We want our own pallet wrapping robot for the hire fleet: a battery machine that drives itself round a standing pallet and winds stretch film on as the film climbs. It goes out to small warehouses with untrained staff, gets knocked about, and comes back to a workshop with ordinary tools. Think 250 a year, middle of the market: price matters, but a unit standing idle costs us more.

It should wrap from the pallet's top boards up to 2,600 mm, on loads from 600 x 600 to 1,200 x 1,200 mm, with 1,250 mm of clear floor around them. Pallets are EN 13698-1, so the edge of the deck boards is 122 to 144 mm up. Reels are the usual 500 mm high, 250 mm across, 20 kg, on a 76 mm core. Film tension must be set by hand, up to 100 N. I want 6 hours of work per charge, recharging overnight from a normal socket. It should be able to drive at 1.2 m/s and raise the film at 4 m/min or more. People walk past it, so if it touches someone it has to stop before anything hard reaches them, at any speed.

One person must be able to steer it to the next job, and push it with a flat battery. It travels in our vans, so 1,200 mm high and 3,000 mm long at most, made ready by one person, and under 300 kg. Forklifts have to pick it up from either side with tines at 290 mm centres, and from behind at 395 mm, tines up to 120 wide and 45 thick. Indoors only, dry, level concrete.

---

**What pulls on the machine**

The budget is 250 kg, plus a 20 kg reel. Rolling takes about 0.02 × 270 × 9.81 = 53 N, and I allow 120 N of film pull. The drive must therefore hold 173 N. For the wheels I take 1,500 N each, a little more than half the machine. With the carriage at the top, the film pulls about 2.37 m above the floor: 120 × 2.37 = 284 N m of overturning.

**Following the pallet without a steering motor**

Distance sensors and a powered steering axis would work, but they add a motor, an encoder and a safety case to a machine that gets knocked about. I use one steered, driven front wheel and let the pallet steer it. A tension spring pulls the fork toward the load, and a 400 mm wheel on a cranked arm rolls along the deck boards and pushes it back.

With the wheel straight, the spring is stretched about 130 mm at 2.1 N/mm: 270 N on a 125 mm arm, or 34 N m. The feeler runs 333 mm ahead of the steering axis, so it presses on the pallet with 34 / 0.333 = 102 N. At a corner the spring turns the wheel in; the fork can swing 60° to each side. A hydraulic damper tames the swing when someone lets go of the tiller.

The same fork carries the tiller, for moving between jobs. The kingpin turns in two 32005 taper roller bearings.

**Six hours inside 300 kg**

At a 300 W average, 6 hours take 1.8 kWh. Two 12 V, 100 Ah AGM batteries hold 2.4 kWh and weigh 61 kg. A 70 Ah pair holds 1.7 kWh and falls short; a second 100 Ah pair would take the 250 kg to 311. Refilling 75 Ah at 14 A takes 5.4 hours plus topping up.

The 400 W traction motor gives 1.27 N m at 3,000 rpm. Through 24:1, after losses, that is 28 N m at the wheel, or 280 N on a 100 mm radius, against 173 N. The speed is 1.33 m/s at part load.

**Stopping when it touches someone**

A springy PP band surrounds the nose. Cams on it force two positive-opening switches open, which drop the contactor and set the traction brake. The brake's 4 N m gives 4 × 24 / 0.1 = 960 N, or 3.6 m/s² if the tyre grips. From 0.5 m/s that takes about 35 mm plus reaction time; from 1.33 m/s it takes nearly 250 mm. The band has about 63 mm before it meets the clevis, with the wheel straight. A band deep enough for full speed would lengthen the nose by some 200 mm, so the controller must be set to 0.5 m/s until the scanner named below is fitted.

**A tall mast in a low van**

A telescopic mast needs a second set of guides and a second lift stage. A removable one is about 65 kg for one person to lift. Since 3,000 mm of length is allowed, the mast folds forward 83° on a hinge 705 mm up, into a channel in the cover. Two M12 screws lock it upright.

A 1,300 N gas spring inside carries most of the weight. Its lever grows from 39 mm upright to 112 mm folded, as the mast's own moment grows. I estimate that it bears 200 of 242 N m at the bottom.

The mast is two bent halves of 2.5 mm S235, 235 x 160 mm, with a slot behind. It is 2,592 mm long; with 40 mm less, the film's top edge would stop at 2,575 mm. Film pull bends it by only a few MPa; the section is there for stiffness and for the tracks inside. The slot leaves it softer in twist, which has to be tested at full height.

**Raising film and carriage**

The carriage weighs 259 N and the reel 196 N, 455 N together. A screw with 5 mm lead would have to turn at 1,000 rpm for 5 m/min, and a 20 mm screw 2.4 m long whips at about 400. A closed 08B chain has no such limit. A 150 W motor with a self-locking 100:1 worm turns an 18-tooth sprocket at 22 rpm: 5 m/min with 750 N.

Four acetal rollers, 398 mm apart up the trolley, run in two channels. The reel hangs 262 mm behind the chain that lifts it: 196 × 0.262 / 0.398 = 129 N on each pair, before the carriage's own weight.

The chain lifts the trolley by the tail of a pawl. If the chain slackens, a spring swings the pawl into notches at 40 mm pitch. Under the carriage a loose plate opens a switch if it lands on a foot. A full reel overhangs the carriage's base by about 70 mm, so the plate reaches 80 mm beyond the base there. That edge lies 261 mm from the posts on which the plate tips, and the switch 60 mm: its 1 mm to opening takes 261 / 60 = 4.4 mm of lift at the edge.

**Film tension from a knob**

The film wraps 200° round an 80 mm rubber-covered roller with a disc brake on top. A knob sets 35 to 480 N of spring force on a lining of 29 mm mean radius. At a friction of 0.35, 480 N gives 4.9 N m, or 122 N in the film. A second knob locks the setting. It needs no electronics, and anyone can see how it works.

**Making 250 a year**

- Frame, fork, mast and carriage are mostly laser-cut, bent and welded S235, powder-coated. That needs no tooling, and the workshop can straighten or weld it.
- Shafts are turned, and bearing seats turned or bored; the mast hinge's bushes and the carriage's guide rollers and caps are bronze or acetal.
- The cover is vacuum-formed ABS over one male tool, with draft and round edges; an injection mould of that size would not pay back.
- The tiller's small pod is injection-moulded for its screw wells and bosses. Its tools are the least certain spend here.
- Motors, gearboxes, bearings, batteries, drivers, sensors and charger are bought.

**Leads across moving joints**

The fork's leads hang in one braided loop between deck and fork, clear of the tub's floor through ±60°. Two slack loops let the mast fold. The carriage's lead runs in an energy chain inside the mast.

**Building and servicing**

The fork is built complete with wheel and gearmotor, and its kingpin goes up through the steering head. Spring, damper, feeler, bumper and electrics follow. The mast is filled with lift drive, trolley and chain, then pinned between the cheeks. The carriage hangs on four screws. With the tiller lowered, the cover comes off after four screws.

**Check against the brief**

The scanner named below is still missing from the model that follows. Without it, and passed tests of tipping and of the foot guard's edge, no machine goes out.

- Wrapping height: not shown yet. Unstretched film has 15 mm to spare: its top edge reaches 2,575 + 40 = 2,615 mm at the upper limit sensor. Film narrows as it stretches, and more than 30 mm of that would miss the height, so its top edge must still be measured on a load at 100 N, and the mast lengthened if it falls short.
- Lower edge: met, 105 mm, below the deck boards.
- Loads from 600 to 1,200 mm square: to be tested. A step above about 28 mm in the pallet's edge may stop the feeler, and such loads need restacking.
- Floor: 1,110 mm of 1,250 on the straight, met; corners to be tested.
- Reel: met, on a 74 mm post.
- Tension: the brake gives 122 N by calculation, but the film may slip on its roller: with 7 N from a full reel, 100 N needs a friction of ln(100 / 7) / 3.49 = 0.76. To be tested, also with a warm lining; if it slips, it needs more wrap or reel drag.
- Charge: overnight refill met, 5.4 hours plus topping up. Six hours isn't shown: it takes 75 of 100 Ah at 300 W, but that rating is for 20 hours and falls with age. The average load and an aged pair must be measured; if short, larger batteries are needed.
- Speeds: lifting met, 5 m/min. The drive can reach 1.33 m/s, but must be held to 0.5 m/s, so 1.2 m/s is missed until the scanner below is fitted.
- Safe contact at any speed: missed. At 0.5 m/s about 28 mm of the band's travel is left for switch and brake to react, 10 to 20 mm of it before the cams open the switches, and less if the tyre slips, which is to be tested; until the scanner is fitted, the lane must be closed off even at that speed. The feeler wheel runs about 175 mm ahead of the band, beside the load, and has no switch. A safety laser scanner must stop the drive before band or wheel reaches anyone; where it sees past tiller and load has to be worked out, and it is dear. The foot guard reaches 11 mm beyond a full reel; its lift at that edge is to be tested.
- Moving by one person: the tiller steers and drives it. With a flat battery, missed for one person: the brake release must be held by hand, about 195 mm above the floor under the steering plate, out of reach from the tiller. It needs a cable to a sprung lever at the grip; pushing is then to be tested.
- Van: met, 1,055 mm high (1,090 with a reel on) and about 2,720 long. Folding by one person is to be tested.
- Forklift: met for size, with 148 x 50 mm side pockets and 134 x 55 rear openings. Rear tines need the carriage raised or the mast folded, and stop 455 mm in; balance with the mast folded must be worked out before it is tested, and the tine stops moved forward if it tips.
- Mass: 250 kg budgeted; the tall mast may bring it to about 285, before any ballast. Open until the parts are summed and the machine weighed; if it is over 300, steel must come out.
- Workshop and hire: spanners and hex keys do most jobs, but the kingpin nut needs a hook spanner. Knocks and use by untrained staff are to be tested.
- Price: not costed; parts and tools must be priced at 250 a year.

Three weak spots remain. The feeler makes the machine 1,110 mm wide, so for narrow doors its wheel must be dropped out by one clamp screw. The skirt clears the floor by only 22 mm. The mast's slot cover is held only at its ends, and a firm push halfway up could bow it to the chain, so it must get a stiffer section. Tipping at full height and tension also needs a test, and first a sum of what the weight holds against the film's pull, with up to 20 N of reel drag on top of the brake's 122 N, 142 × 2.365 = 336 N m; if that is too little, ballast must go in low, ahead of the rear wheels and on the side away from the load, within the 300 kg.

design.py (build123d, millimetres) builds the pieces and their assembly, and ends with product, the parts list, where each made piece names the folder of its shop programs. Its other words: bodies: what moves as one, the first standing still; joins: how the copies of a body hold; joints: a tree, each at 0 in the pose drawn; stops: copies that meet at the end of a range; loops: pins that close a linkage; couples: gears, screws, belts and cables; followers: pushed along until they touch; rolls: how it runs on the floor; springs: their two ends; cables: drawn only; order: each copy with the way it comes from, and how far; show: about six seconds of the product at work; along: threaded on before the wire is fixed; yearly: how many are made in a year; spec: the ratings, loads, sizes and flows of such a product; drives: what moves each axis; tools: tool points with their payload. Part 1 of 6:

FILE: design.py
"""Self-propelled pallet wrapping robot: 2,600 mm wrapping height, mechanical film brake.

x points to the rear, y to the pallet side; the origin lies on the floor under the rear axle.
"""

import functools
import math
from bisect import bisect
from itertools import accumulate, pairwise

from build123d import *


SIDES = (-1, 1)  # left, right
CLEAR = {3: 3.4, 4: 4.5, 5: 5.5, 6: 6.6, 8: 9, 10: 11, 12: 13.5}  # clearance holes
PITCH = {3: 0.5, 4: 0.7, 5: 0.8, 6: 1, 8: 1.25, 10: 1.5, 12: 1.75}
BEARINGS = {6002: (15, 32, 9), 6004: (20, 42, 12), 6201: (12, 32, 10), 6204: (20, 47, 14), 6205: (25, 52, 15), 6900: (10, 22, 6)}
LEAD_IN, SLIP, PRESS = 0.5, 0.02, 0.02  # chamfer on shaft ends and bore mouths; play and interference of bearing seats

# ---- Chassis
HALF_W, SKIRT_Z, DECK_Z, DECK_T = 345, 22, 265, 6
DECK_TOP = DECK_Z + DECK_T
NOSE_X, NOSE_R, NOSE_BLEND = -745, 405, 255
SIDE_X, KINK_X, TAIL_X, KINK_ANGLE, SIDE_T = -440, -106, 104, 15, 4
TAIL_W = HALF_W - (TAIL_X - KINK_X) * math.tan(math.radians(KINK_ANGLE))
INNER_W = HALF_W - SIDE_T
ARCH_R = 108
SWITCH_BOLTS, CLIP_BOLT = [(-428, 218), (-428, 198), (-395, 218)], (-345, 203)
TUB_X, TUB_LIP_Z, TUB_T = (-364, -131), 190, 3
TUB_GAP = (400, 30)  # width of the gap in the front wall, and its depth in the floor: the fork's loom swings through it and meets no edge
WHEEL_PLATE_Y, PLATE_T = 276, 8
BACK_X, TAIL_T = 96, 6  # rear face of cheeks and tail plates
REAR_FORK_Y, REAR_FORK_Z, TINE_STOP_Y = (130, 264), 210, (204, 260)
POCKET_X, POCKET_W, POCKET_H, POCKET_T = (-500, -209), 154, 53, 3
POCKET_TOP = DECK_TOP + POCKET_H
AIR_X, AIR_Y = (-408, -302), [(-165, -50), (50, 165)]  # openings that air the batteries
GROMMET_AT, GROMMET_HOLE, LOOM_D, LOOM_R = (-308, 0), 32, 22, 7  # the fork's leads pass it on a circle in one braided sleeve, between the tines' lanes
BUMPER_GROMMET, MAINS_GROMMET, FEED_GROMMET = ((-300, 320), 12), ((-335, 296), 20), ((-378, 306), 28)  # place and hole, outside the tines' lanes
INLET_AT, INLET_CUT, INLET_PITCH = (-175, 222), (28, 32), 36  # fused mains inlet in the right side, above the parked feeler wheel
ISOLATOR_AT, ISOLATOR_FLANGE, ISOLATOR_HOLE, ISOLATOR_PITCH = (-250, 222), (68, 6), 53, 52  # battery isolator beside it, worked by hand with the cover on
ISOLATOR_DEPTH, ISOLATOR_STUD, FEED_PITCH = 44, 13, 11  # to the ends of its studs; their height from its middle; its leads' pitch in the deck
EARTH_AT = (-195, 150)  # earth stud, on metal masked from the powder

# ---- Wheels
WHEEL_D, WHEEL_W, WHEEL_Y, HUB_W = 200, 50, 291, 46
AXLE_Z = WHEEL_D / 2
AXLE_SPIGOT, END_WASHER_T = 16, 4

# ---- Bumper
BAND_Z, BAND_T, BAND_X, BAND_END_X = (28, 170), 5, -635, -384
BAND_R = INNER_W - PLATE_T
BAND_BOLTS, PAD_SIZE = [(-408, 62), (-408, 136)], (56, 128)
# Each switch's roller rests in the groove of a cam on the band. A hit from any side bows both flanks, in or out, by 0.13 to 0.26 of its own travel, and the cams force the contacts open.
# The groove holds each plunger 2 in, where all its contacts are closed: 1.5 further in, or 1 out, as without the band, the stop chain is open.
SWITCH_X, SWITCH_Y, SWITCH_Z, BRACKET_T = -545, 289, 208, 5
SWITCH_T, SWITCH_SCREWS, SWITCH_ROLLER = 16, 20, 12
CAM, CAM_TOP, CAM_DEPTH, CAM_SLOPE = (40, 66, 20), 140, 5, 30
JAW_T, JAW_HOLE, JAW_PLAY, JAW_BACK, CAM_STROKE = 4, 4.2, 0.6, 18, 18  # one plate carries the switch and guides its cam, and so fixes the height at which it trips

# ---- Cover
COVER_WALL, COVER_DRAFT, COVER_HEM_Z, PAINT = 3.5, 3, 240, 0.1  # wall, hem and the deck's paint under the rim
CHANNEL_Y = (74, 166)  # floor's edge, hump's crest
COVER_ROWS = [  # arches from nose to tail: foot x, crest x, crest z, depth of the channel, squareness
    (-466, -747, 240, 0, 4), (-463, -741, 320, 0, 4), (-460, -733, 400, 0, 4), (-457, -719, 480, 4, 4), (-453, -690, 560, 20, 4),
    (-447, -637, 624, 50, 4), (-436, -573, 653, 67, 4), (-415, -500, 662, 71, 4), (-375, -420, 651, 66, 4), (-320, -340, 631, 53, 4),
    (-255, -260, 607, 37, 4), (-180, -180, 574, 22, 4), (-106, -106, 534, 10, 4), (-45, -42, 489, 2, 4), (5, 15, 437, 0, 5),
    (38, 60, 380, 0, 6), (56, 93, 322, 0, 7), (66, 108, 240, 0, 8)]
COVER_SLOT_X, COVER_SLOT_Y, ROUTER_R = -192, 96, 10
COVER_SCREW_X, COVER_SCREW_Z, COVER_HOLE = -338, 287, 8
TOP_SCREW_ROW, TOP_SCREW_Y = 11.2, 120  # two more screws beside the mast: their place along the arches and across
TOP_LUG_W, TOP_PAD, TOP_LUG_SUNK = 18, (6.6, 16, 2), COVER_WALL + 1.7  # a rubber washer on the flat lug takes up the shell's curve
NOTCH_W, NOTCH_TOP = POCKET_W + 4, POCKET_TOP + 1.5

# ---- Batteries and electrics
BATTERY, BATTERY_X, TERMINAL = (330, 171, 214), -414, (130, 52)  # 12 V 100 Ah block
SHEET_T, TRAY_H, BATTERY_PLAY = 3, 25, 3  # room all round and between the cases, which foam takes up
BATTERY_Y = (BATTERY[1] + BATTERY_PLAY) / 2
BATTERY_Z = POCKET_TOP + SHEET_T
BATTERY_TOP = BATTERY_Z + BATTERY[2]
TIE_X, TIE_Y, TIE_LENGTH = -400, 186, 300
RACK_X, RACK_Z, RACK_Y, RACK_T, RACK_FOOT_X = (-555, -205), (332, 522), 199, 4, (-420, -290)
WINDOW_AT, WINDOW, WINDOW_ROWS = (-355, 303), (72, 26), (298, 309)  # leads cross the deck under the battery tray, through a window in each rack's foot
CROSS_LEADS = {"drive feed": -383, "lift feed": -373, "charger minus": -365, "charger": -357, "contactor": -349, "supply": -341, "bumper right": -333}  # x in the upper row
FORK_LEADS = {  # diameter and x in the lower row, in their order round the loom
    "motor minus": (7, -373), "motor plus": (7, -383), "parked": (3, -362), "tiller": (5, -351), "brake": (5, -329), "encoder": (5, -340)}
RACK_BOLTS = [(-390, 220), (-320, 220)]
BOARD_AT, BOARD, BOARD_T, BOARD_CORNER, BOARD_LIFT = (-305, 452), (160, 110), 1.6, 3, 6
BOARD_HOLES = [(x, y) for x in (-75, 0, 75) for y in (-50, 50)]
BOARD_PLUGS = {  # middle of each keyed header
    "bumper left": (-62, -47), "bumper right": (-47.5, -47), "tiller": (-34, -47), "parked": (-22, -47), "corner": (-10, -47), "traction": (16, -47), "brake": (34, -47), "sounder": (54, -47),
    "mast": (70, -5), "supply": (60, 47), "contactor": (36, 47), "charger": (18, 47), "traction driver": (-70, 20), "lift driver": (-70, -15)}
UNITS = {  # place on its rack and outline of the foot; all on M4 screws
    "traction driver": ((-478, 465), (140, 84)), "lift driver": ((-490, 374), (116, 62)), "sounder": ((-240, 360), (56, 40)),
    "charger": ((-452, 440), (196, 110)), "contactor": ((-285, 385), (84, 50)), "fuse": ((-275, 480), (110, 36)), "branch fuses": ((-275, 436), (110, 36))}

# ---- Steering: sizes from the steering axis, with the wheel straight
STEER_X, STEER_RIGHT, STEER_LEFT = -612, 60, 60
FORK_Z, FORK_T = 218, 10
FORK_TOP = FORK_Z + FORK_T
TONGUE_X, TONGUE_Y = -198, 23.5
CLAMP_AT, CLAMP, CLAMP_SCREWS, STRAP = (248, 0, 178), (32, 44, 20), 32, (44, 4)  # grips the loom behind the motor, on a strap under the plate
STRAP_X = CLAMP_AT[0] + CLAMP[0] / 2
RIM_H, RIM_T = 27, 3  # a strip round the plate's open side stiffens it and guards wheel and leads; the wheel comes off beneath it
RIM = [(-122, -63), (40, -110, 300), (196, -138, 50), (196, -72)]  # the plate's edge, where the strip lies
FORK_OUTLINE = [(TONGUE_X, -TONGUE_Y), (-146, -TONGUE_Y, 6), *RIM[:-1], (196, -26, 8), (STRAP_X + 10, -26, 6), (STRAP_X + 10, 26, 6), (196, 26, 8), (196, 104, 20),
                (40, 146, 40), (-92, 146, 20), (-134, 108, 20), (-134, 40, 14), (-146, TONGUE_Y, 6), (TONGUE_X, TONGUE_Y)]
TAPER = (25, 47, 15, 11.5)  # taper roller bearing 32005: bore, outside, width, cup
HEAD_D, HEAD_FLANGE, HEAD_Z, HEAD_BOLT_R = 62, (100, 8), (232, 300), 40
NIPPLE_Z = 279  # greases both bearings from under the cover
KINGPIN_SPIGOT, FORK_CLIPS = 20, [(-80, -40), (80, -40)]
PEG_R, PEG_D, PEG_SLEEVE, PEG_LENGTH, SLEEVE_LENGTH = (290, 115), 20, 40, 30, 23  # the feeler arm meets one stop at right lock and the other at left
SPRING_POST_Y, SPRING_Z, ANCHOR_AT = 125, 245, (-160, 110)
STEER_SPRING = dict(wire=4, outer=30, coils=70, free=308)
# Let go at left lock, the spring gives 60 J. A damper of 1,000 N s/m and the tyre's scrub take all but 2 to 7 J of it before the stop.
DAMPER = dict(tube=22, rod=10, closed=350, stroke=160, eye=(14.2, 26, 29.5))  # lengths between the eyes; an eye's bore, outside and width
DAMPER_R, DAMPER_ANGLE, DAMPER_POST = 100, 300, (14, 30)  # its post on the fork: place, diameter and length
SENSOR_D, SENSOR_LENGTH, SENSOR_GAP = 12, 55, 2  # M12 inductive sensors
CORNER_SENSOR_Y, CORNER_SLOT = -143, 36  # sees the steering plate from 33 degrees to the right, as at each corner; it is set inward for loads over 1,200 long
# With more lead the rear wheel would cut the load's corner: it passes with 25 to 90 to spare, in a lane of about 1,100.
ARM_ANGLE, ARM_STRAIGHT, ARM_R, ARM_BEND, ARM_REACH = 140, 350, 120, 45, 260  # the arm is cranked round the chassis side
FEELER_D, FEELER_W, FEELER_RIM, RIM_BED, ARM_STRIP = 400, 60, 320, (52, 6), (110, 30, 5)
PALLET_EDGE = (122, 144)  # the tyre runs on the deck boards' edge of an EN 13698-1 pallet, above its fork openings
FEELER_Z = (sum(PALLET_EDGE) + HUB_W) / 2
ARM_START, ARM_BOLTS, KEY_HOLE, FEELER_BLOCK, FEELER_BLOCK_Z = 56, (72, 156), 16, 40, (187, 262)
FEELER_PIN, FEELER_SCREW_Z, GROOVE, GROOVE_PITCH = (24, 88), 205, (21, 8.6), 20  # the screw's tip stands in the middle one of three grooves; in each, the pin stays below the fork pockets

# ---- Traction
DRIVE_W, LEG_Y, LEG_HALF = 60, 44, 58
GEARBOX_Y, GEARBOX_W = LEG_Y + FORK_T, 52
CARRIER_D, CARRIER_Y, CARRIER_FLANGE, CARRIER_BOLT_R = 64, 6, (98, 8), 40
SHAFT_D, HUB_Y, KEY_W, KEYWAY_DEPTH = 20, (-38, 2), 6, 3.5  # keys to DIN 6885
SHAFT_KEYS, LONG_KEY, SHORT_KEY = (-18, 80), 32, 22  # middles of the wheel shaft's keys; key lengths
MOTOR_REACH, MOTOR_RISE, MOTOR_D, MOTOR_LENGTH = 161.5, 22, 96, 130
GEARS = dict(output=84, idler=70.5, small=18, large=67, pinion=13)  # pitch circles, modules 1.5 and 1, 24 to 1
TERMINAL_TURN, RELEASE_TURN = MOTOR_RISE, 45  # clock the motor's terminal box and the brake's hand release
IDLER_REACH = (GEARS["output"] + GEARS["idler"]) / 2
LAYSHAFT_REACH = MOTOR_REACH - (GEARS["large"] + GEARS["pinion"]) / 2

# ---- Tiller
TUBE, TUBE_WALL, TUBE_R = (40, 30), 2, 4
TILLER_X, TILLER_Z, TILLER_TAIL, TILLER_SWING = -250, 180, 45, 80  # lowered, the grip is 860 high and 540 ahead of the bumper
PARKED_Z = 218  # a ring-pull plunger in the left cheek locks the raised tiller, and a sensor opposite sees it there
LATCH_THREAD, LATCH_LENGTH, LATCH_HEX, LATCH_RING = (12, 1.5), 14, (14, 6), (26, 3)  # thread and its length; flats and height; outside and wire
LATCH_PIN, LATCH_STROKE, LATCH_HOLE = 8, 8, 9
STEM_RISE, STEM_R, STEM_BEND, STEM_STRAIGHT = 210, 500, 63, 335
LOOP_AT, LOOP, LOOP_D = 320, (330, 170), 20  # an oval with half-round ends
FOOT_TOP, FOOT_BOLT_Z, CLEVIS_T, STOP_D, STOP_ARM, SLEEVE_D = 305, 285, 6, 10, 37, 14
STOP_LENGTH, STEM_CABLE = 2 * (TONGUE_Y + CLEVIS_T) + 6, (12, 200)  # the cable's hole and its height, close to the pivot
BIGHT_X, BIGHT_Z = (-138, -180), (160, 204)  # the cable's slack hangs between the cheeks, and pays out between the stops as the tiller is lowered
FOOT_SLEEVE_D, RIVET_NUT = 12, (6, 10)
POD_SEAM, POD_WALL, POD_DRAFT, POD_ROOT = -TUBE[1] / 2, 2.5, 3, 1.3  # two shells, which meet level with the stem's underside; x runs from the handle's upper bar
POD_X, POD_Y, POD_HEAD_Z, POD_R = (11, 63), 30, 22, (7, 4)  # the head; radius of its corners and of its edges
POD_NECK_X, POD_NECK_Y, POD_NECK_Z = -20, 22.5, (12, 18)  # reaches over the stem and the handle's welds
POD_BASE_X, POD_BASE_Y, POD_BASE_Z, POD_TOE = (-70, 66), 34, -33, (7, 30)  # the wider base; the depth of its toe, and the length of the slope behind it
POD_ROOM, POD_NOTCH = (21, 0.5), 2.5  # half width and head room for the stem; rim and wall are cut back so far from under the neck
POD_SCREW_X, POD_WELL = -28, {4: 8.6, 2.9: 6.4}  # one M4 holds the base to the stem; bore of the wells by their screws
POD_SCREWS = [*((POD_SCREW_X, side * 24.5, -22) for side in SIDES), (51, 0, 11)]  # where the head's bosses meet the base's wells
POD_BOSS, POD_TAPPING = (6, 2.3), (2.9, 9.5)  # outside and pilot hole; the screw
ROCKER_AT, ROCKER, ROCKER_CUT, SWITCH_DEPTH = (33, -16), (32, 15), (28, 12), 20  # forward and reverse; its bezel and its hole
BUTTON_AT, POD_BUTTON = (33, 13), 16  # must be held for the rocker to act

# ---- Mast: sizes from the hinge, square to the mast
PIVOT_Z, MAST_LEAN, MAST_FOLD = 705, 2.2, 83
MAST_X, MAST_Z, MAST_R = (-141, 94), (-660, 1932), 14
MAST_Y, MAST_T, SLOT_Y, CAP_T = 80, 2.5, 50, 3  # width, wall and slot
MAST_MID = sum(MAST_X) / 2
BOSS_D, BOSS_COLLAR, BOSS_DEPTH, BOSS_X = 24, (34, 2), 18, (0, -112)
PIVOT_D, PIVOT_SEAT, BUSH_D, BUSH_FLANGE, PIVOT_PLAY = 20, 4, 24, 2, 0.3
PIVOT_SLEEVE_PLAY = 0.15  # leaves a running fit in the bush, whose bore closes as it is pressed in
SHIM_T = 1  # packs of 0 to 2, chosen at assembly, take up the weldments' scatter at the hinge and under each guide
CHEEK_Y = MAST_Y + BOSS_COLLAR[1] + SHIM_T + BUSH_FLANGE + PIVOT_PLAY
CHEEK_TOP_R, CHEEK_SHOULDER, CHEEK_NOSE_X, CHEEK_HEEL_Z = 28, (-116, 570), -185, 335
REST_X, REST_BAR, REST_BUFFER = -162, (36, 12), (30, 15)
REST_BUFFERS = [(-50, 0), (50, 0)]  # under the folded mast's front wall
LOCK_AT, EAR = (113, 120), (56, 60)
LOCK_WINDOW, LOCK_WINDOW_Z = (46, 30), 44  # in the carriage's back plate: the lock screws come out with the carriage at the bottom
# A gas spring inside the mast holds it upright with 75 N m once the lock screws are out, and bears 200 of the 242 N m of the folded mast, carriage down.
STRUT = dict(tube=22, rod=10, closed=300, stroke=150, eye=(12.2, 22, 10))  # its eyes screw on, and are set to its full length with the mast upright
STRUT_ENDS, STRUT_Y, STRUT_BUSH = [(-13, -111), (-119, 325)], -51, (12, 10.5, 18, 2)  # the chassis's pin and the mast's; the face of their plates; the bush as the catch's
STRUT_SLOT, STRUT_FOOT_X = (12, (-250, 75)), (-190, -150)  # the anchor reaches in through the front wall, and stands on the rear fork pocket
RAIL_X, RAIL_DEPTH, RAIL_T = (28, 79), 25, 3
STAY_T, STAY_Y, STAY_H, STAY_SCREW = 6, 64, 32, 22
STAY_SHIM = 1.5  # play of the stays in the mast, which shim packs of 0.5 to 2.5 fill at their rear screws
STAY_X = (MAST_X[0] + MAST_T, MAST_X[1] - MAST_T - STAY_SHIM)
STAY_SCREWS_Y, STRIP_Y, STRIP_T, STRIP_SCREW_Y = (42, 57), 37, 1.5, 18
LEAD_GAP_Y = 49  # outer edge of the head stay's gap for the carriage's lead
STRIP_FLANGE, STRIP_FACE = 11, STAY_X[1] + STRIP_T
STRIP_SCREWS = [(side * STRIP_SCREW_Y, z) for side in SIDES for z in (MAST_Z[0] + STAY_SCREW, MAST_Z[1] - STAY_SCREW)]
ENTRY_AT, ENTRY_D, HUB_AT = (22, -250), 20, (-40, 800)  # cable holes in the front wall, and the junction box on it behind the panel
BEACON_X = -96
CAP_SCREWS = [(20, -45), (20, 45)]

# ---- Lift
CHAIN_PITCH, TEETH, CHAIN_LINKS, CHAIN_W, CHAIN_H = 12.7, 18, 400, 17, 11.8  # ISO 606 08B-1
PITCH_R = CHAIN_PITCH * TEETH / 2 / math.pi
CHAIN_X, CHAIN_Y, SPROCKET_Z, SPROCKET_T = -28, -19, -585, 7.2
IDLER_Z = SPROCKET_Z + (CHAIN_LINKS - TEETH) / 2 * CHAIN_PITCH
WORM_CENTRES, WORM_Y, WORM_RATIO, WORM_FACE_Y, WORM_BOLT_R, WORM_SHAFT = 40, 36, 100, 2, 37.5, 18
LIFT_BRACKET_T, LIFT_BOLTS = 6, [(x, 32) for x in (-66, -31, 4)]
YOKE_HALF, YOKE_TOP, YOKE_TAIL, YOKE_W, YOKE_T, YOKE_HOLE, YOKE_STUD_Y = 32, 55, 18, 40, 8, 12.3, 15  # two screws draw it up from above the cap, by up to 26
BUFFER, BUFFER_X = (25, 35), 54
LIMIT_REACH, LIMIT_X, LIMIT_BOLTS = 150, 2, [(-20, 46), (-38, 46)]
LIFT_DOWN, LIFT_UP = 640, 1400
TROLLEY_Z = (MAST_Z[0] + STAY_T + BUFFER[1] + LIFT_DOWN, MAST_Z[1] - STAY_T - BUFFER[1] - LIFT_UP)
TROLLEY_X, TROLLEY_Y, TROLLEY_T, ROLLER_END, FLAG = (32, 101), 46, 6, 36, (6, 95, 165)
TROLLEY_MID = sum(TROLLEY_Z) / 2
GUIDE_D, GUIDE_PIN, GUIDE_CAP = 44.2, 9, 8
HANG_BOLTS = [(y, z) for y in (-17, 17) for z in (TROLLEY_Z[0] + 70, TROLLEY_Z[1] - 70)]

# ---- Fall catch: the chain carries the trolley by a pawl's tail. If the chain slackens, a spring swings the pawl into the right rail's notches
CATCH_AT, CATCH_SWING, CATCH_T, CATCH_BUSH = (15, 334), 18, 8, (10, 8.5, 16, 2)  # the bush: neck, its length, flange, its thickness
CATCH_TIP, CATCH_HEEL, CATCH_PIN = (31.5, -31), (-65, 2), (-58, -8)  # from the pivot: tip, corner under the trolley's nose, spring pin
NOTCH, NOTCH_PITCH, NOTCH_Y = 26, 40, (48.5, 55)
CATCH_SPRING, CATCH_SPRING_X, HOOK_Z = dict(wire=1.4, outer=13, coils=28, free=62), 15, (196, 212)
SHOE_AT, SHOE_T = (CHAIN_Y, CATCH_AT[1] - CHAIN_PITCH), 6
CHAIN_BACK, LINK_X = CHAIN_X + PITCH_R + CHAIN_H / 2, TROLLEY_X[0] - CATCH_BUSH[1] - SHOE_T
LINK_BOLTS = [(CHAIN_PITCH, side * CHAIN_PITCH) for side in SIDES]  # A1 attachments on two outer links, from the shoe's pin
FLAG_Z = [(TROLLEY_Z[0] + FLAG[1], TROLLEY_Z[0] + FLAG[2]), (TROLLEY_Z[1] - FLAG[2], TROLLEY_Z[1] - FLAG[1])]
CATCH_FITTED = CATCH_AT[1] + CATCH_PIN[1] - 2.5 - HOOK_Z[1] - CATCH_SPRING["wire"]

# ---- Energy chain of the carriage's lead: it hangs beside the roller chain and bends in one plane only
TRACK, TRACK_R, TRACK_X, TRACK_END = 16, 38, 10, 30  # width, bend, moving leg, length of an end bracket
TRACK_Y, TRACK_Z = TROLLEY_Y - TROLLEY_T - TRACK / 2, FLAG_Z[1][0] - 2
TRACK_ENDS = [(TRACK_X - 2 * TRACK_R, TRACK_Z + (LIFT_UP - LIFT_DOWN) / 2), (TRACK_X, TRACK_Z)]  # fixed at half of the stroke, and moving
TRACK_SCREWS = [(-15, 9), (-15, 21)]

# ---- Operator panel on the mast's left side
PANEL, PANEL_Z, PANEL_DEPTH, PANEL_T, PANEL_SCREWS = (182, 312), 803, 50, 1.5, (61, 144)
HATCH = ((-100, 16), (PANEL_Z - 128, PANEL_Z + 112))  # behind the panel, for a hand to reach the junction box
POST_SPIGOT = 8  # locates the panel's posts for welding
SCREEN, SCREEN_UP, GLASS, SCREEN_CUT, SCREEN_SCREWS = (148, 186, 7), 44, (90, 132), (122, 160), (68, 70)
BUTTON_PITCH, BUTTON_DOWN, STOP_DOWN, BUTTON_HOLE = 45, 72, 118, 22.5

# ---- Film carriage, as it stands on the mast
BASE_Z, TOP_Z, BASE_T, CARRIAGE_T = -1, 538, 10, 12  # top of the base, underside of the top plate, and their thicknesses
BACK_Y, BACK_FLANGE, BASE_X, TOP_Y, FAR_FLANGE_Z = (-140, 190), 26, 326, (42, 188), 486
BASE_OUTLINE = [(TROLLEY_X[1], BACK_Y[0]), (BASE_X, BACK_Y[0], 8), (BASE_X, -30, 40), (282, BACK_Y[1], 20), (TROLLEY_X[1], BACK_Y[1])]
# A guard plate hangs under the base. A foot lifts it with about 19 N and opens a switch, which stops the descent within the plate's stroke.
GUARD_T, GUARD_LIFT, GUARD_POST_D, GUARD_POSTS = 2, 8, 7.1, [(145, -120), (145, 170), (266, 165), (305, -25)]
GUARD_SWITCH_AT, GUARD_SWITCH, GUARD_SWITCH_SCREWS, GUARD_SWITCH_GRIP = (205, 5), (44, 22, 12), 30, 8  # its screws are sunk, for the reel passes 3 above it
GUARD_Z = BASE_Z - BASE_T - GUARD_LIFT - GUARD_T
GUARD_DISC = 272  # the plate's round part, under a full reel of 250, which overhangs the base
# The 500 mm film runs from the reel round the idler, 200 degrees round the brake roller, and round the exit roller to the load.
ROLLER_AT, ROLLER_D, ROLLER_RUBBER, ROLLER_TUBE, ROLLER_Z = (233, 115), 80, 5, (70, 2), (6, 530)
IDLERS_AT, IDLER_TUBE, IDLER_PIN = [(191, 60), (186, 160)], (35, 2.5), 5
REEL_AT, POST_D, POST_TUBE, POST_Z, POST_FLANGE = (270, -88), 74, (70, 3), (2, 44, 345, 385), 98  # takes a 76 mm film core
REEL_Z, CORE_CONE = 14, (77, 12)  # top of the flange; the reel's weight wedges its core on the cone above it
# Three sprung pads in the post's foot drag on its spacer with 80 N: 0.9 N m, or 7 to 20 N in the film as the reel runs down.
DRAG_SPRING, DRAG_R, DRAG_PAD, DRAG_HOLE, DRAG_DISC = dict(wire=1, outer=8, coils=10, free=32, fitted=23), 29, (8.8, 8), 9, (72, 2.5)
DRAG_Z = BASE_Z + DRAG_DISC[1]
HOOD, HOOD_X, HOOD_WALL, HOOD_R = (200, 144, 80), 204, 2, 22
# The knob sets 35 to 480 N on the lining, and then its collar meets the lock knob: up to 5 N m, or about 120 N of film tension. That force returns through the upper bearing into the top plate.
DISC_Z, DISC_D, DISC_T, DISC_FLATS, LINING = 561, 80, 7.8, 11, (72, 44, 3)
VENT, VENTS = (50, 14), [((238, 62), 0), ((222, 168), 0), ((288, 108), 90)]  # air comes up through the top plate, passes the disc and leaves by the hood's far side
HOOD_VENT, HOOD_VENTS = 10, [(x, z) for x in range(-54, 55, 18) for z in (30, 48)]
PILLAR_R, PILLAR_D, BRIDGE_Z, HOOD_POSTS = 50, 12, 617, [(138, 80), (138, 150)]
BRAKE_SPRING, SPRING_RECESS = dict(wire=3.5, outer=27, coils=3, free=37.5, fitted=34), 3
KNOB_D, LOCK_KNOB_Z, KNOB_Z, STEM_LENGTH, KNOB_TURNS = 63, (641, 663), (680, 718), 70, (5, 1.5)  # turns in and out
COLLAR_D, COLLAR_Z = 16, LOCK_KNOB_Z[1] + KNOB_TURNS[0] * PITCH[12]
TOP_SCREWS_Y, FILM_BRACKET_X, FILM_CABLE_AT = (60, 90, 140, 168), 172, (155, 62)
FEED_HOLE, PHOTOCELL_AT, SPLITTER_AT, FEED_AT = 10.5, (119, 466), (100, 330), (43.5, TROLLEY_Z[1] + 8)
SPINDLE_SEAT, BEARING_SEAT, TOP_TAPS, HOOD_BORES = 5, 8, (16, 20), (24, 7.5)  # depths of the base's seats; of thread and drill; holes for knob and screws
TOP_FACE = TOP_Z + CARRIAGE_T
TOP_BEARING_Z, FLATS_Z = TOP_FACE - BEARINGS[6002][2], DISC_Z - 1
PRESS_Z = DISC_Z + DISC_T + LINING[2]
BRAKE_SPRING_Z = PRESS_Z + PLATE_T - SPRING_RECESS


# ---------------------------------------------------------------- drawing aids
X, Y, Z = Vector(1, 0, 0), Vector(0, 1, 0), Vector(0, 0, 1)
CUT = Mode.SUBTRACT
STANDING = (Align.CENTER, Align.CENTER, Align.MIN)


def tan(angle):
    return math.tan(math.radians(angle))


def polar(r, angle):
    return r * math.cos(math.radians(angle)), r * math.sin(math.radians(angle))


def ring_of(r, count=4, start=45, about=(0, 0)):
    return [tuple(c + v for c, v in zip(about, polar(r, start + 360 * k / count))) for k in range(count)]


def level(z):
    """Sketch plane with x, y."""
    return Plane.XY.offset(z)


def wall(y):
    """Sketch plane with x, z."""
    return Plane.XZ.offset(-y)


def across(x):
    """Sketch plane with y, z."""
    return Plane.YZ.offset(x)


def on(point, way=Z):
    """The place of a round piece whose own z points along way."""
    return Plane(Vector(point), z_dir=way).location


def outline(plane, corners, ease=fillet):
    """A sketch through corners (u, v) or (u, v, radius)."""
    area = sum(a[0] * b[1] - a[1] * b[0] for a, b in pairwise([*corners, corners[0]]))
    with BuildSketch(plane) as sketch:
        Polygon(*[c[:2] for c in corners][::1 if area > 0 else -1], align=None)
        for corner in corners:
            if len(corner) > 2:
                ease(sketch.vertices().sort_by_distance((*corner[:2], 0))[0], corner[2])
    return sketch.sketch


def bent(plane, corners, t, r=None):
    """Section of bent sheet: one skin runs through corners, the metal lies t to its left; r is the inner radius, where a corner (u, v, radius) has none of its own."""
    radii, points = [c[2] if len(c) > 2 else r or abs(t) for c in corners], [Vector(c[:2]) for c in corners]
    left = [Z.cross(b - a).normalized() for a, b in pairwise(points)]
    mitres = [left[0], *((a + b) / (1 + a.dot(b)) for a, b in pairwise(left)), left[-1]]
    outer = [None, *(a.cross(b).Z * t > 0 for a, b in pairwise(left)), None]
    skins = [[(*tuple(p + m * t * far)[:2], *([] if o is None else [r + abs(t) * (o != far)])) for p, m, o, r in zip(points, mitres, outer, radii)] for far in (False, True)]
    return outline(plane, skins[0] + skins[1][::-1])


def half_section(corners):
    """Half of a turned piece: corners (diameter, z) or (diameter, z, chamfer)."""
    return outline(Plane.XZ, [(c[0] / 2, *c[1:]) for c in corners], chamfer)


def rounded_section(corners):
    """Half of a round piece: corners (diameter, z) or (diameter, z, radius)."""
    return outline(Plane.XZ, [(c[0] / 2, *c[1:]) for c in corners])


def rectangle(plane, u, v, r=0):
    return outline(plane, [(a, b, r)[:3 if r else 2] for a, b in ((u[0], v[0]), (u[1], v[0]), (u[1], v[1]), (u[0], v[1]))])


def about(middle, size):
    return middle - size / 2, middle + size / 2


def holes(plane, d, points, reach=13):
    """Holes square to the plane, reaching to both sides of it."""
    with Locations(plane), Locations(*points):
        Hole(d / 2, reach)


def rod(d, start, way, length, mode=Mode.ADD):
    with Locations(on(start, way)):
        Cylinder(d / 2, length, align=STANDING, mode=mode)


def block(x, y, z, mode=Mode.ADD):
    with Locations((sum(x) / 2, sum(y) / 2, sum(z) / 2)):
        Box(abs(x[1] - x[0]), abs(y[1] - y[0]), abs(z[1] - z[0]), mode=mode)


def tapped_hole(d, z, way, depth, drilled):
    """A blind thread on the z axis, with the drill's run-out and point."""
    core = d - PITCH[d]
    revolve(half_section([(0, z), (d, z), (d, z + way * depth), (core, z + way * depth), (core, z + way * drilled), (0, z + way * (drilled + core / 2 / tan(59)))]), Axis.Z, mode=CUT)


def key_shape(plane, length):
    with BuildSketch(plane) as sketch:
        SlotOverall(length, KEY_W, rotation=90)
    return sketch.sketch


def box_tube(plane):
    with BuildSketch(plane) as sketch:
        RectangleRounded(*TUBE, TUBE_R)
        RectangleRounded(TUBE[0] - 2 * TUBE_WALL, TUBE[1] - 2 * TUBE_WALL, TUBE_R - TUBE_WALL, mode=CUT)
    return sketch.sketch


def tray(size, height, t):
    """Floor on z = 0 with four flanges and open corners."""
    (a, b), flat = (s / 2 for s in size), 2 * t + 1
    extrude(bent(wall(0), [(-a, height), (-a, 0), (a, 0), (a, height)], t), b - flat, both=True)
    extrude(bent(across(0), [(-b, height), (-b, 0), (b, 0), (b, height)], t), a - flat, both=True)


# ---------------------------------------------------------------- frames of the moving groups
FORK = Pos(STEER_X, 0, 0) * Rot(0, 0, -STEER_RIGHT)
DRIVE = FORK * Plane((0, 0, AXLE_Z), x_dir=(polar(1, MOTOR_RISE)[0], 0, polar(1, MOTOR_RISE)[1]), z_dir=Y).location  # z along the axle, x toward the motor
ARM = FORK * Rot(0, 0, ARM_ANGLE)
ELBOW = Pos(ARM_STRAIGHT, -ARM_R) * Rot(0, 0, -ARM_BEND) * Pos(0, ARM_R)  # where the arm's bend ends
ARM_END = ARM * ELBOW * Pos(ARM_REACH, 0)
FEELER = ARM_END * on((0, 0, FEELER_Z), -Z)
STEM_KNEE = Vector(TILLER_X + STEM_R - polar(STEM_R, STEM_BEND)[0], 0, TILLER_Z - TILLER_TAIL + STEM_RISE + polar(STEM_R, STEM_BEND)[1])
STEM_WAY = Z.rotate(Axis.Y, STEM_BEND)
GRIP = Plane(STEM_KNEE + STEM_WAY * LOOP_AT, x_dir=STEM_WAY, z_dir=STEM_WAY.cross(Y)).location  # middle of the handle's upper bar
HUBS = [on((0, side * WHEEL_Y, AXLE_Z), side * Y) for side in SIDES]
MAST = Pos(0, 0, PIVOT_Z) * Rot(0, -MAST_LEAN, 0)
FOLDED = MAST * Rot(0, -MAST_FOLD, 0)
ENDS = [MAST * Pos(0, 0, MAST_Z[0]), MAST * Pos(0, 0, MAST_Z[1]) * Rot(180, 0, 0)]  # foot and head, z into the mast
WORM = MAST * Pos(CHAIN_X, 0, SPROCKET_Z)
TOP_WHEEL = MAST * Pos(CHAIN_X, CHAIN_Y, IDLER_Z)
DESK = MAST * Plane((MAST_MID, -MAST_Y - PANEL_DEPTH, PANEL_Z), x_dir=X, z_dir=-Y).location  # the panel's face
GUIDES = [MAST * on((sum(RAIL_X) / 2, side * (TROLLEY_Y + SHIM_T), z), side * Y) for side in SIDES for z in (TROLLEY_Z[0] + ROLLER_END, TROLLEY_Z[1] - ROLLER_END)]
ROLLER, REEL, *IDLERS = (MAST * Pos(*at, 0) for at in (ROLLER_AT, REEL_AT, *IDLERS_AT))
CATCH = MAST * Plane((TROLLEY_X[0] - CATCH_BUSH[1] / 2, *CATCH_AT), x_dir=Y, z_dir=X).location  # middle of the pawl, x across the mast and y up it
SHOE = MAST * Plane((LINK_X, *SHOE_AT), x_dir=Y, z_dir=X).location
PIVOTS = [MAST * on((0, side * MAST_Y, 0), side * Y) for side in SIDES]


def at(frame, *point):
    return tuple((frame * Pos(*point)).position)


def along(frame, way):
    return tuple(Vector(at(frame, *way)) - frame.position)


def upright(side, x, y, z):
    """A place on the left or right whose z points outward and whose y points up."""
    return Plane((x, side * y, z), x_dir=-side * X, z_dir=side * Y).location


def eyes(ends, pin):
    """The places of a damper's or gas spring's two halves: each z points to the other end, and x lies along the pins."""
    return [Plane(here, x_dir=pin, z_dir=there - here).location for here, there in (ends, ends[::-1])]


def rack(side, x, z):
    return upright(side, x, RACK_Y, z)


RACK_UNITS = {-1: ("traction driver", "lift driver", "sounder"), 1: ("charger", "contactor", "fuse", "branch fuses")}
UNIT_AT = {name: rack(side, *UNITS[name][0]) for side in SIDES for name in RACK_UNITS[side]}
BOARD_FACE = rack(-1, *BOARD_AT) * Pos(0, 0, BOARD_LIFT)
BATTERIES = [Pos(BATTERY_X, side * BATTERY_Y, BATTERY_Z) * Rot(0, 0, 90 - 90 * side) for side in SIDES]
COVER_SCREWS = [upright(side, COVER_SCREW_X, HALF_W - tan(COVER_DRAFT) * (COVER_SCREW_Z - DECK_TOP), COVER_SCREW_Z) * Rot(-COVER_DRAFT, 0, 0) for side in SIDES]
REST_AT = (REST_X - at(FOLDED, MAST_X[0], 0, 0)[0]) / along(FOLDED, Z)[0]
REST = Plane(at(FOLDED, MAST_X[0] - REST_BUFFER[1], 0, REST_AT), x_dir=Y, z_dir=along(FOLDED, X)).location  # top of the bar that the folded mast lies on
PEG_SWING = [math.degrees(math.asin((TUBE[0] + PEG_SLEEVE) / 2 / r)) for r in PEG_R]
STOP_PEGS = [Pos(STEER_X, 0, DECK_Z - PEG_LENGTH) * Pos(*polar(r, ARM_ANGLE + a)) for r, a in zip(PEG_R, (-STEER_RIGHT - PEG_SWING[0], STEER_LEFT + PEG_SWING[1]))]
TILLER_STOPS = [(TILLER_X + TUBE[1] / 2 + STOP_D / 2, TILLER_Z + STOP_ARM),
                tuple(Vector(TILLER_X, TILLER_Z) + Vector(TUBE[1] / 2 + STOP_D / 2, -STOP_ARM).rotate(Axis.Z, TILLER_SWING))[:2]]
SPRING_POST_D = 14
SPRING_LINE = Vector(*ANCHOR_AT, SPRING_Z) - Vector(at(FORK, 0, SPRING_POST_Y, SPRING_Z))
SPRING_START = Vector(at(FORK, 0, SPRING_POST_Y, SPRING_Z)) + SPRING_LINE.normalized() * SPRING_POST_D / 2
SPRING_FITTED = SPRING_LINE.length - SPRING_POST_D
DAMPER_POSTS = [FORK * Pos(*polar(DAMPER_R, DAMPER_ANGLE), FORK_TOP), Pos(ANCHOR_AT[0], -ANCHOR_AT[1], FORK_TOP)]
DAMPER_ROD, DAMPER_CASE = eyes([place.position + Z * DAMPER_POST[1] / 2 for place in DAMPER_POSTS], Z)
STRUT_PINS = [MAST * on((x, STRUT_Y, z), Y) for x, z in STRUT_ENDS]
STRUT_ROD, STRUT_CASE = eyes([place.position + Y * STRUT_BUSH[1] / 2 for place in STRUT_PINS], Y)
ISOLATOR = upright(1, ISOLATOR_AT[0], HALF_W, ISOLATOR_AT[1])
ISOLATOR_BOLTS = [(x, y) for x in about(0, ISOLATOR_PITCH) for y in about(0, ISOLATOR_PITCH)]
BUMPER_ENTRIES = [(BUMPER_GROMMET[0][0], side * BUMPER_GROMMET[0][1]) for side in SIDES]


def unit_holes(name):
    length, width = UNITS[name][1]
    return [(side * (length / 2 - 6), y) for side in SIDES for y in ((0,) if width < 80 else about(0, width - 24))]


# ---------------------------------------------------------------- chassis
def deck_outline(z):
    with BuildSketch(level(z)) as sketch:
        Polygon((NOSE_X - 10, -HALF_W), (NOSE_X + NOSE_R, -HALF_W), (NOSE_X + NOSE_R, HALF_W), (NOSE_X - 10, HALF_W), align=None)
        with Locations((NOSE_X + NOSE_R, 0)):
            Circle(NOSE_R, mode=Mode.INTERSECT)
        Polygon((NOSE_X + NOSE_R, -HALF_W), (KINK_X, -HALF_W), (TAIL_X, -TAIL_W), (TAIL_X, TAIL_W), (KINK_X, HALF_W), (NOSE_X + NOSE_R, HALF_W), align=None)
        fillet([v for v in sketch.vertices() if v.X < SIDE_X and abs(v.Y) > HALF_W - 1], NOSE_BLEND)
    return sketch.sketch


def make_deck():
    with BuildPart() as deck:
        extrude(deck_outline(0), DECK_T, dir=Z)
        block((TUB_X[1], TAIL_X), about(0, 2 * (CHEEK_Y + PLATE_T)), (0, DECK_T), CUT)
        for y in AIR_Y:
            extrude(rectangle(level(0), AIR_X, y, 20), DECK_T, dir=Z, mode=CUT)
        holes(level(0), HEAD_D + 0.4, [(STEER_X, 0)])
        holes(level(0), 6, ring_of(HEAD_BOLT_R, about=(STEER_X, 0)) + [(x, side * y) for side in SIDES for x, y in RACK_BOLTS])
        holes(level(0), 6, [(TIE_X, side * TIE_Y) for side in SIDES])
        with BuildSketch(level(0)), Locations((STEER_X, CORNER_SENSOR_Y)):
            SlotOverall(CORNER_SLOT, SENSOR_D + 0.5, rotation=90)
        extrude(amount=DECK_T, mode=CUT)
        holes(level(0), GROMMET_HOLE, [GROMMET_AT])
        holes(level(0), BUMPER_GROMMET[1], BUMPER_ENTRIES)
        for point, d in (MAINS_GROMMET, FEED_GROMMET):
            holes(level(0), d, [point])
    return deck.part


def side_plate(side):
    flank = Plane((0, side * (HALF_W + KINK_X * tan(KINK_ANGLE)), AXLE_Z), z_dir=(tan(KINK_ANGLE), side, 0))
    with BuildPart() as plate:
        extrude(bent(level(SKIRT_Z), [(SIDE_X, side * HALF_W), (KINK_X, side * HALF_W), (TAIL_X, side * TAIL_W)], -side * SIDE_T), DECK_Z - SKIRT_Z, dir=Z)
        holes(flank, 2 * ARCH_R, [(0, 0)])
        block((KINK_X - 4, TAIL_X + 5), (0, side * 400), (0, AXLE_Z + 42), CUT)
        holes(wall(side * HALF_W), CLEAR[5], [*SWITCH_BOLTS, CLIP_BOLT])
        if side > 0:  # mains inlet, IEC 60320 C14
            extrude(rectangle(wall(HALF_W), *map(about, INLET_AT, INLET_CUT), 2), 6, both=True, mode=CUT)
            holes(wall(HALF_W), 3, [(x, INLET_AT[1]) for x in about(INLET_AT[0], INLET_PITCH)])
            holes(wall(HALF_W), CLEAR[5], [EARTH_AT])
            holes(Plane(ISOLATOR), ISOLATOR_HOLE, [(0, 0)])
            holes(Plane(ISOLATOR), 5, ISOLATOR_BOLTS)
    return plate.part


def make_left_side():
    return side_plate(-1)


def make_right_side():
    return side_plate(1)


def make_tub():
    with BuildPart() as tub:
        extrude(bent(wall(0), [(TUB_X[0], TUB_LIP_Z), (TUB_X[0], SKIRT_Z), (TUB_X[1], SKIRT_Z), (TUB_X[1], DECK_Z)], TUB_T), INNER_W, both=True)
        for side in SIDES:
            extrude(rectangle(across(TUB_X[1]), [side * y for y in REAR_FORK_Y], (REAR_FORK_Z, DECK_Z + 20), 6), 6, both=True, mode=CUT)
        extrude(rectangle(level(0), about(TUB_X[0], 2 * TUB_GAP[1]), about(0, TUB_GAP[0]), 12), DECK_Z, dir=Z, mode=CUT)
        holes(level(SKIRT_Z), 12, [(sum(TUB_X) / 2, side * 300) for side in SIDES])
    return tub.part


def make_tine_stop():  # stands between the tub's front wall and the deck
    with BuildPart() as stop:
        extrude(rectangle(across(0), TINE_STOP_Y, (TUB_LIP_Z, DECK_Z)), TAIL_T / 2, both=True)
    return stop.part


def pocket(x):
    """A fork channel whose ends follow the deck's edge."""
    legs, flat = about(0, POCKET_W), POCKET_W / 2 - 2 * POCKET_T - 3
    edge = lambda u: HALF_W - 1 - NOSE_BLEND + math.sqrt(NOSE_BLEND ** 2 - min(x + u - COVER_ROWS[2][0], 0) ** 2)
    ends = [(legs[0] - 1, edge(legs[0])), (-flat, edge(legs[0])), *((u, edge(u)) for u in (-40, -15, 15, 40)), (legs[1] + 1, edge(legs[1]))]
    with BuildPart() as channel:
        extrude(bent(wall(0), [(legs[0], 0), (legs[0], POCKET_H), (legs[1], POCKET_H), (legs[1], 0)], -POCKET_T), HALF_W, both=True)
        extrude(outline(level(0), ends + [(u, -v) for u, v in ends[::-1]]), POCKET_H, dir=Z, mode=Mode.INTERSECT)
    return channel.part


def make_front_pocket():
    return pocket(POCKET_X[0])


def make_rear_pocket():
    return pocket(POCKET_X[1])


def make_wheel_plate():
    with BuildPart() as plate:
        extrude(rectangle(wall(0), (TUB_X[1], TAIL_X), (SKIRT_Z, DECK_Z)), PLATE_T / 2, both=True)
        holes(wall(0), AXLE_SPIGOT, [(0, AXLE_Z)])
    return plate.part


def make_tail_plate():
    with BuildPart() as plate:
        extrude(rectangle(across(0), (CHEEK_Y + PLATE_T, WHEEL_PLATE_Y), (SKIRT_Z, DECK_Z)), TAIL_T / 2, both=True)
        extrude(rectangle(across(0), REAR_FORK_Y, (REAR_FORK_Z, DECK_Z + 20), 6), TAIL_T, both=True, mode=CUT)
        holes(across(0), CLEAR[12], [LOCK_AT])
    return plate.part


def make_cheek():
    with BuildPart() as cheek:
        extrude(outline(wall(0), [(TUB_X[1], SKIRT_Z), (BACK_X, SKIRT_Z), (BACK_X, CHEEK_HEEL_Z), (13, 773, CHEEK_TOP_R), (*CHEEK_SHOULDER, 12),
                                  (CHEEK_NOSE_X, CHEEK_SHOULDER[1], 8), (CHEEK_NOSE_X, 520, 20), (TUB_X[1], 420, 20)]), PLATE_T / 2, both=True)
        extrude(outline(wall(0), [(-86, 305, 15), (40, 305, 15), (-86, 450, 15)]), PLATE_T, both=True, mode=CUT)
        extrude(rectangle(wall(0), (-91, 46), (66, 226), 20), PLATE_T, both=True, mode=CUT)
        holes(wall(0), BUSH_D, [(0, PIVOT_Z)])
        holes(wall(0), CLEAR[12], [at(FOLDED, BOSS_X[1], 0, 0)[::2]])
    return cheek.part


def make_rest_bar():
    with BuildPart() as bar:
        block(about(0, 2 * CHEEK_Y), about(0, REST_BAR[0]), (-REST_BAR[1], 0))
        holes(level(0), 8, REST_BUFFERS)
    return bar.part

def make_strut_anchor():  # stands between the rear fork pocket and the rest bar, and reaches into the mast
    (x, _, z), (front, rear) = STRUT_PINS[0].position, STRUT_FOOT_X
    under_bar = [at(REST, 0, y, -REST_BAR[1])[::2] for y in about(0, REST_BAR[0] + 12)]
    with BuildPart() as anchor:
        extrude(outline(wall(0), [(front, POCKET_TOP), (rear, POCKET_TOP), (rear, 480, 30), (x + 21, z - 4, 12), (x - 1, z + 21, 12), (-80, 552, 40), *under_bar]), PLATE_T, dir=-Y)
        holes(wall(0), 8, [(x, z)])
    return anchor.part


def make_cover_lug():  # welded on its inner side only, so that the cover lies on it
    with BuildPart() as lug:
        extrude(outline(level(0), [(-25, -15.5), (25, -15.5), (25, 14, 5), (-25, 14, 5)]), -TAIL_T, dir=Z)
        holes(level(0), 6, [(0, 0)])
    return lug.part


def make_top_lug():  # lies under the cover's bank, and stands with one edge on the hinge cheek
    seat = TOP_SCREWS[1] * up(-TOP_LUG_SUNK)
    root = (CHEEK_Y + PLATE_T - seat.position.Y) / along(seat, Y)[1]
    with BuildPart() as lug:
        extrude(outline(level(0), [(-TOP_LUG_W / 2, root), (TOP_LUG_W / 2, root), (TOP_LUG_W / 2, 8, 8), (-TOP_LUG_W / 2, 8, 8)]), -TAIL_T, dir=Z)
        holes(level(0), 6, [(0, 0)])
    return lug.part


def make_band_pad():
    with BuildPart() as pad:
        extrude(rectangle(level(0), *(about(0, s) for s in PAD_SIZE), 4), PLATE_T, dir=Z)
        holes(level(0), 6, [(0, z - sum(BAND_Z) / 2) for _, z in BAND_BOLTS])
    return pad.part


def make_band_clamp():
    with BuildPart() as clamp:
        extrude(rectangle(level(0), about(0, 36), about(0, PAD_SIZE[1]), 4), SIDE_T, dir=Z)
        holes(level(0), CLEAR[6], [(0, z - sum(BAND_Z) / 2) for _, z in BAND_BOLTS])
    return clamp.part


def make_bumper_band():
    with BuildPart() as band:
        with BuildSketch(level(BAND_Z[0])), Locations((BAND_X + BAND_R, 0)):
            SlotOverall(4 * BAND_R, 2 * BAND_R)
            SlotOverall(4 * BAND_R - 2 * BAND_T, 2 * (BAND_R - BAND_T), mode=CUT)
        extrude(amount=BAND_Z[1] - BAND_Z[0])
        split(bisect_by=across(BAND_END_X), keep=Keep.BOTTOM)
        holes(wall(0), CLEAR[6] + 1.4, BAND_BOLTS, HALF_W)
    return band.part


def make_bumper_cam():  # y = 0 on the band's inner face, z = 0 on top
    middle, half = SWITCH_Y - (BAND_R - BAND_T), CAM_DEPTH / tan(CAM_SLOPE)
    with BuildPart() as cam:
        block(about(0, CAM[0]), (-CAM[1], 0), (-CAM[2], 0))
        extrude(outline(across(0), [(middle - half, 0), (middle, -CAM_DEPTH), (middle + half, 0)]), CAM[0], both=True, mode=CUT)
    return cam.part


def make_switch_bracket():
    face = SWITCH_X + SWITCH_T / 2 + JAW_T
    with BuildPart() as bracket:
        extrude(bent(level(0), [(-383, INNER_W), (face, INNER_W), (face, SWITCH_Y - 24)], BRACKET_T), 18, both=True)
        holes(wall(INNER_W), 5, [(x, z - SWITCH_Z) for x, z in SWITCH_BOLTS])
        holes(wall(INNER_W), 5, [(SWITCH_BOLTS[2][0], SWITCH_BOLTS[1][1] - SWITCH_Z)])
        with BuildSketch(across(face)), Locations(*((y, 0) for y in about(SWITCH_Y, SWITCH_SCREWS))):  # to centre the roller in its groove
            SlotOverall(12, CLEAR[4])
        extrude(amount=BRACKET_T, mode=CUT)
    return bracket.part


def make_cam_jaw():  # the cam lies on its lower lip
    (inner, outer), lip = about(SWITCH_Y, 30), CAM_TOP - CAM[2]
    throat, roof = BAND_R - BAND_T - CAM[1] - CAM_STROKE, CAM_TOP + JAW_PLAY
    back = throat - JAW_BACK
    with BuildPart() as jaw:
        extrude(outline(across(0), [(outer, SWITCH_Z + 10, 4), (inner - 2, SWITCH_Z + 10, 4), (inner - 2, roof + 50, 20), (back, roof + 14, 14), (back, lip - JAW_BACK, 12), (outer, lip - 12, 4),
                                    (outer, lip, 3), (throat, lip, 2), (throat, roof, 2), (outer, roof, 3)]), JAW_T / 2, both=True)
        holes(across(0), JAW_HOLE, [(y, SWITCH_Z) for y in about(SWITCH_Y, SWITCH_SCREWS)])
    return jaw.part


def make_spring_anchor():  # two places for the post; the left one takes the damper
    with BuildPart() as anchor:
        extrude(outline(level(0), [(TUB_X[1] - TUB_T - ANCHOR_AT[0], -42), (TUB_X[1] - TUB_T - ANCHOR_AT[0], 16), (-36, 16, 8), (-36, -16, 8)]), -FORK_T, dir=Z)
        holes(level(0), CLEAR[8], [(0, 0), (-20, 0)])
    return anchor.part


def make_spring_post():
    with BuildPart() as post:
        revolve(half_section([(0, 0), (18, 0, LEAD_IN), (18, 1.5), (SPRING_POST_D, 1.5), (SPRING_POST_D, 14.5), (10, 14.5), (10, 19.5),
                              (SPRING_POST_D, 19.5), (SPRING_POST_D, 27, 1), (0, 27)]), Axis.Z)
        tapped_hole(8, 0, 1, 10.5, 12.5)
    return post.part


def make_damper_post():
    d, length = DAMPER_POST
    with BuildPart() as post:
        revolve(half_section([(0, 0), (d, 0, LEAD_IN), (d, length), (20, length), (20, length + 3, LEAD_IN), (0, length + 3)]), Axis.Z)
        tapped_hole(8, 0, 1, 12, 15)
    return post.part


def make_stop_peg():
    with BuildPart() as peg:
        Cylinder(PEG_D / 2, PEG_LENGTH, align=STANDING)
    return peg.part


def make_stop_sleeve():
    with BuildPart() as sleeve:
        Cylinder(PEG_SLEEVE / 2, SLEEVE_LENGTH, align=STANDING)
        Hole(PEG_D / 2)
    return sleeve.part


def make_battery_tray():
    with BuildPart() as pan:
        tray([size + 2 * (BATTERY_PLAY + SHEET_T) for size in (BATTERY[0], BATTERY[1] + 2 * BATTERY_Y)], TRAY_H, SHEET_T)
    return pan.part


def make_battery_clamp():
    with BuildPart() as clamp:
        extrude(bent(wall(0), [(-22, 18), (-22, 0), (22, 0), (22, 18)], SHEET_T), TIE_Y + 14, both=True)
        holes(level(0), CLEAR[6], [(0, side * TIE_Y) for side in SIDES])
    return clamp.part


def electrics_rack(side):
    with BuildPart() as plate:
        extrude(bent(across(RACK_FOOT_X[0]), [(side * (RACK_Y + 34), DECK_TOP), (side * (RACK_Y - RACK_T), DECK_TOP), (side * (RACK_Y - RACK_T), RACK_Z[0])], -side * RACK_T),
                RACK_FOOT_X[1] - RACK_FOOT_X[0], dir=X)
        extrude(rectangle(wall(side * RACK_Y), RACK_X, RACK_Z, 12), RACK_T, dir=-side * Y)
        holes(level(DECK_TOP), CLEAR[6], [(x, side * y) for x, y in RACK_BOLTS])
        extrude(rectangle(wall(side * RACK_Y), *map(about, WINDOW_AT, WINDOW), 4), RACK_T, dir=-side * Y, mode=CUT)
        for name in RACK_UNITS[side]:
            holes(Plane(UNIT_AT[name]), 4, unit_holes(name))
        if side < 0:
            holes(Plane(BOARD_FACE), 4.2, BOARD_HOLES)
    return plate.part


def make_left_rack():
    return electrics_rack(-1)


def make_right_rack():
    return electrics_rack(1)


def make_logic_board():
    with BuildPart() as board:
        extrude(rectangle(level(0), *(about(0, s) for s in BOARD), BOARD_CORNER), BOARD_T, dir=Z)
        holes(level(0), 3.2, BOARD_HOLES)
    return board.part


# ---------------------------------------------------------------- cover
def blend(rows, s):
    """The row at place s on a smooth curve through all rows."""
    k = min(int(s), len(rows) - 2)
    t, b, c = s - k, rows[k], rows[k + 1]
    a = rows[k - 1] if k else [2 * p - q for p, q in zip(b, c)]
    d = rows[k + 2] if k + 2 < len(rows) else [2 * q - p for p, q in zip(b, c)]
    return [q + t * (r - p + t * (2 * p - 5 * q + 4 * r - u + t * (3 * (q - r) + u - p))) / 2 for p, q, r, u in zip(a, b, c, d)]
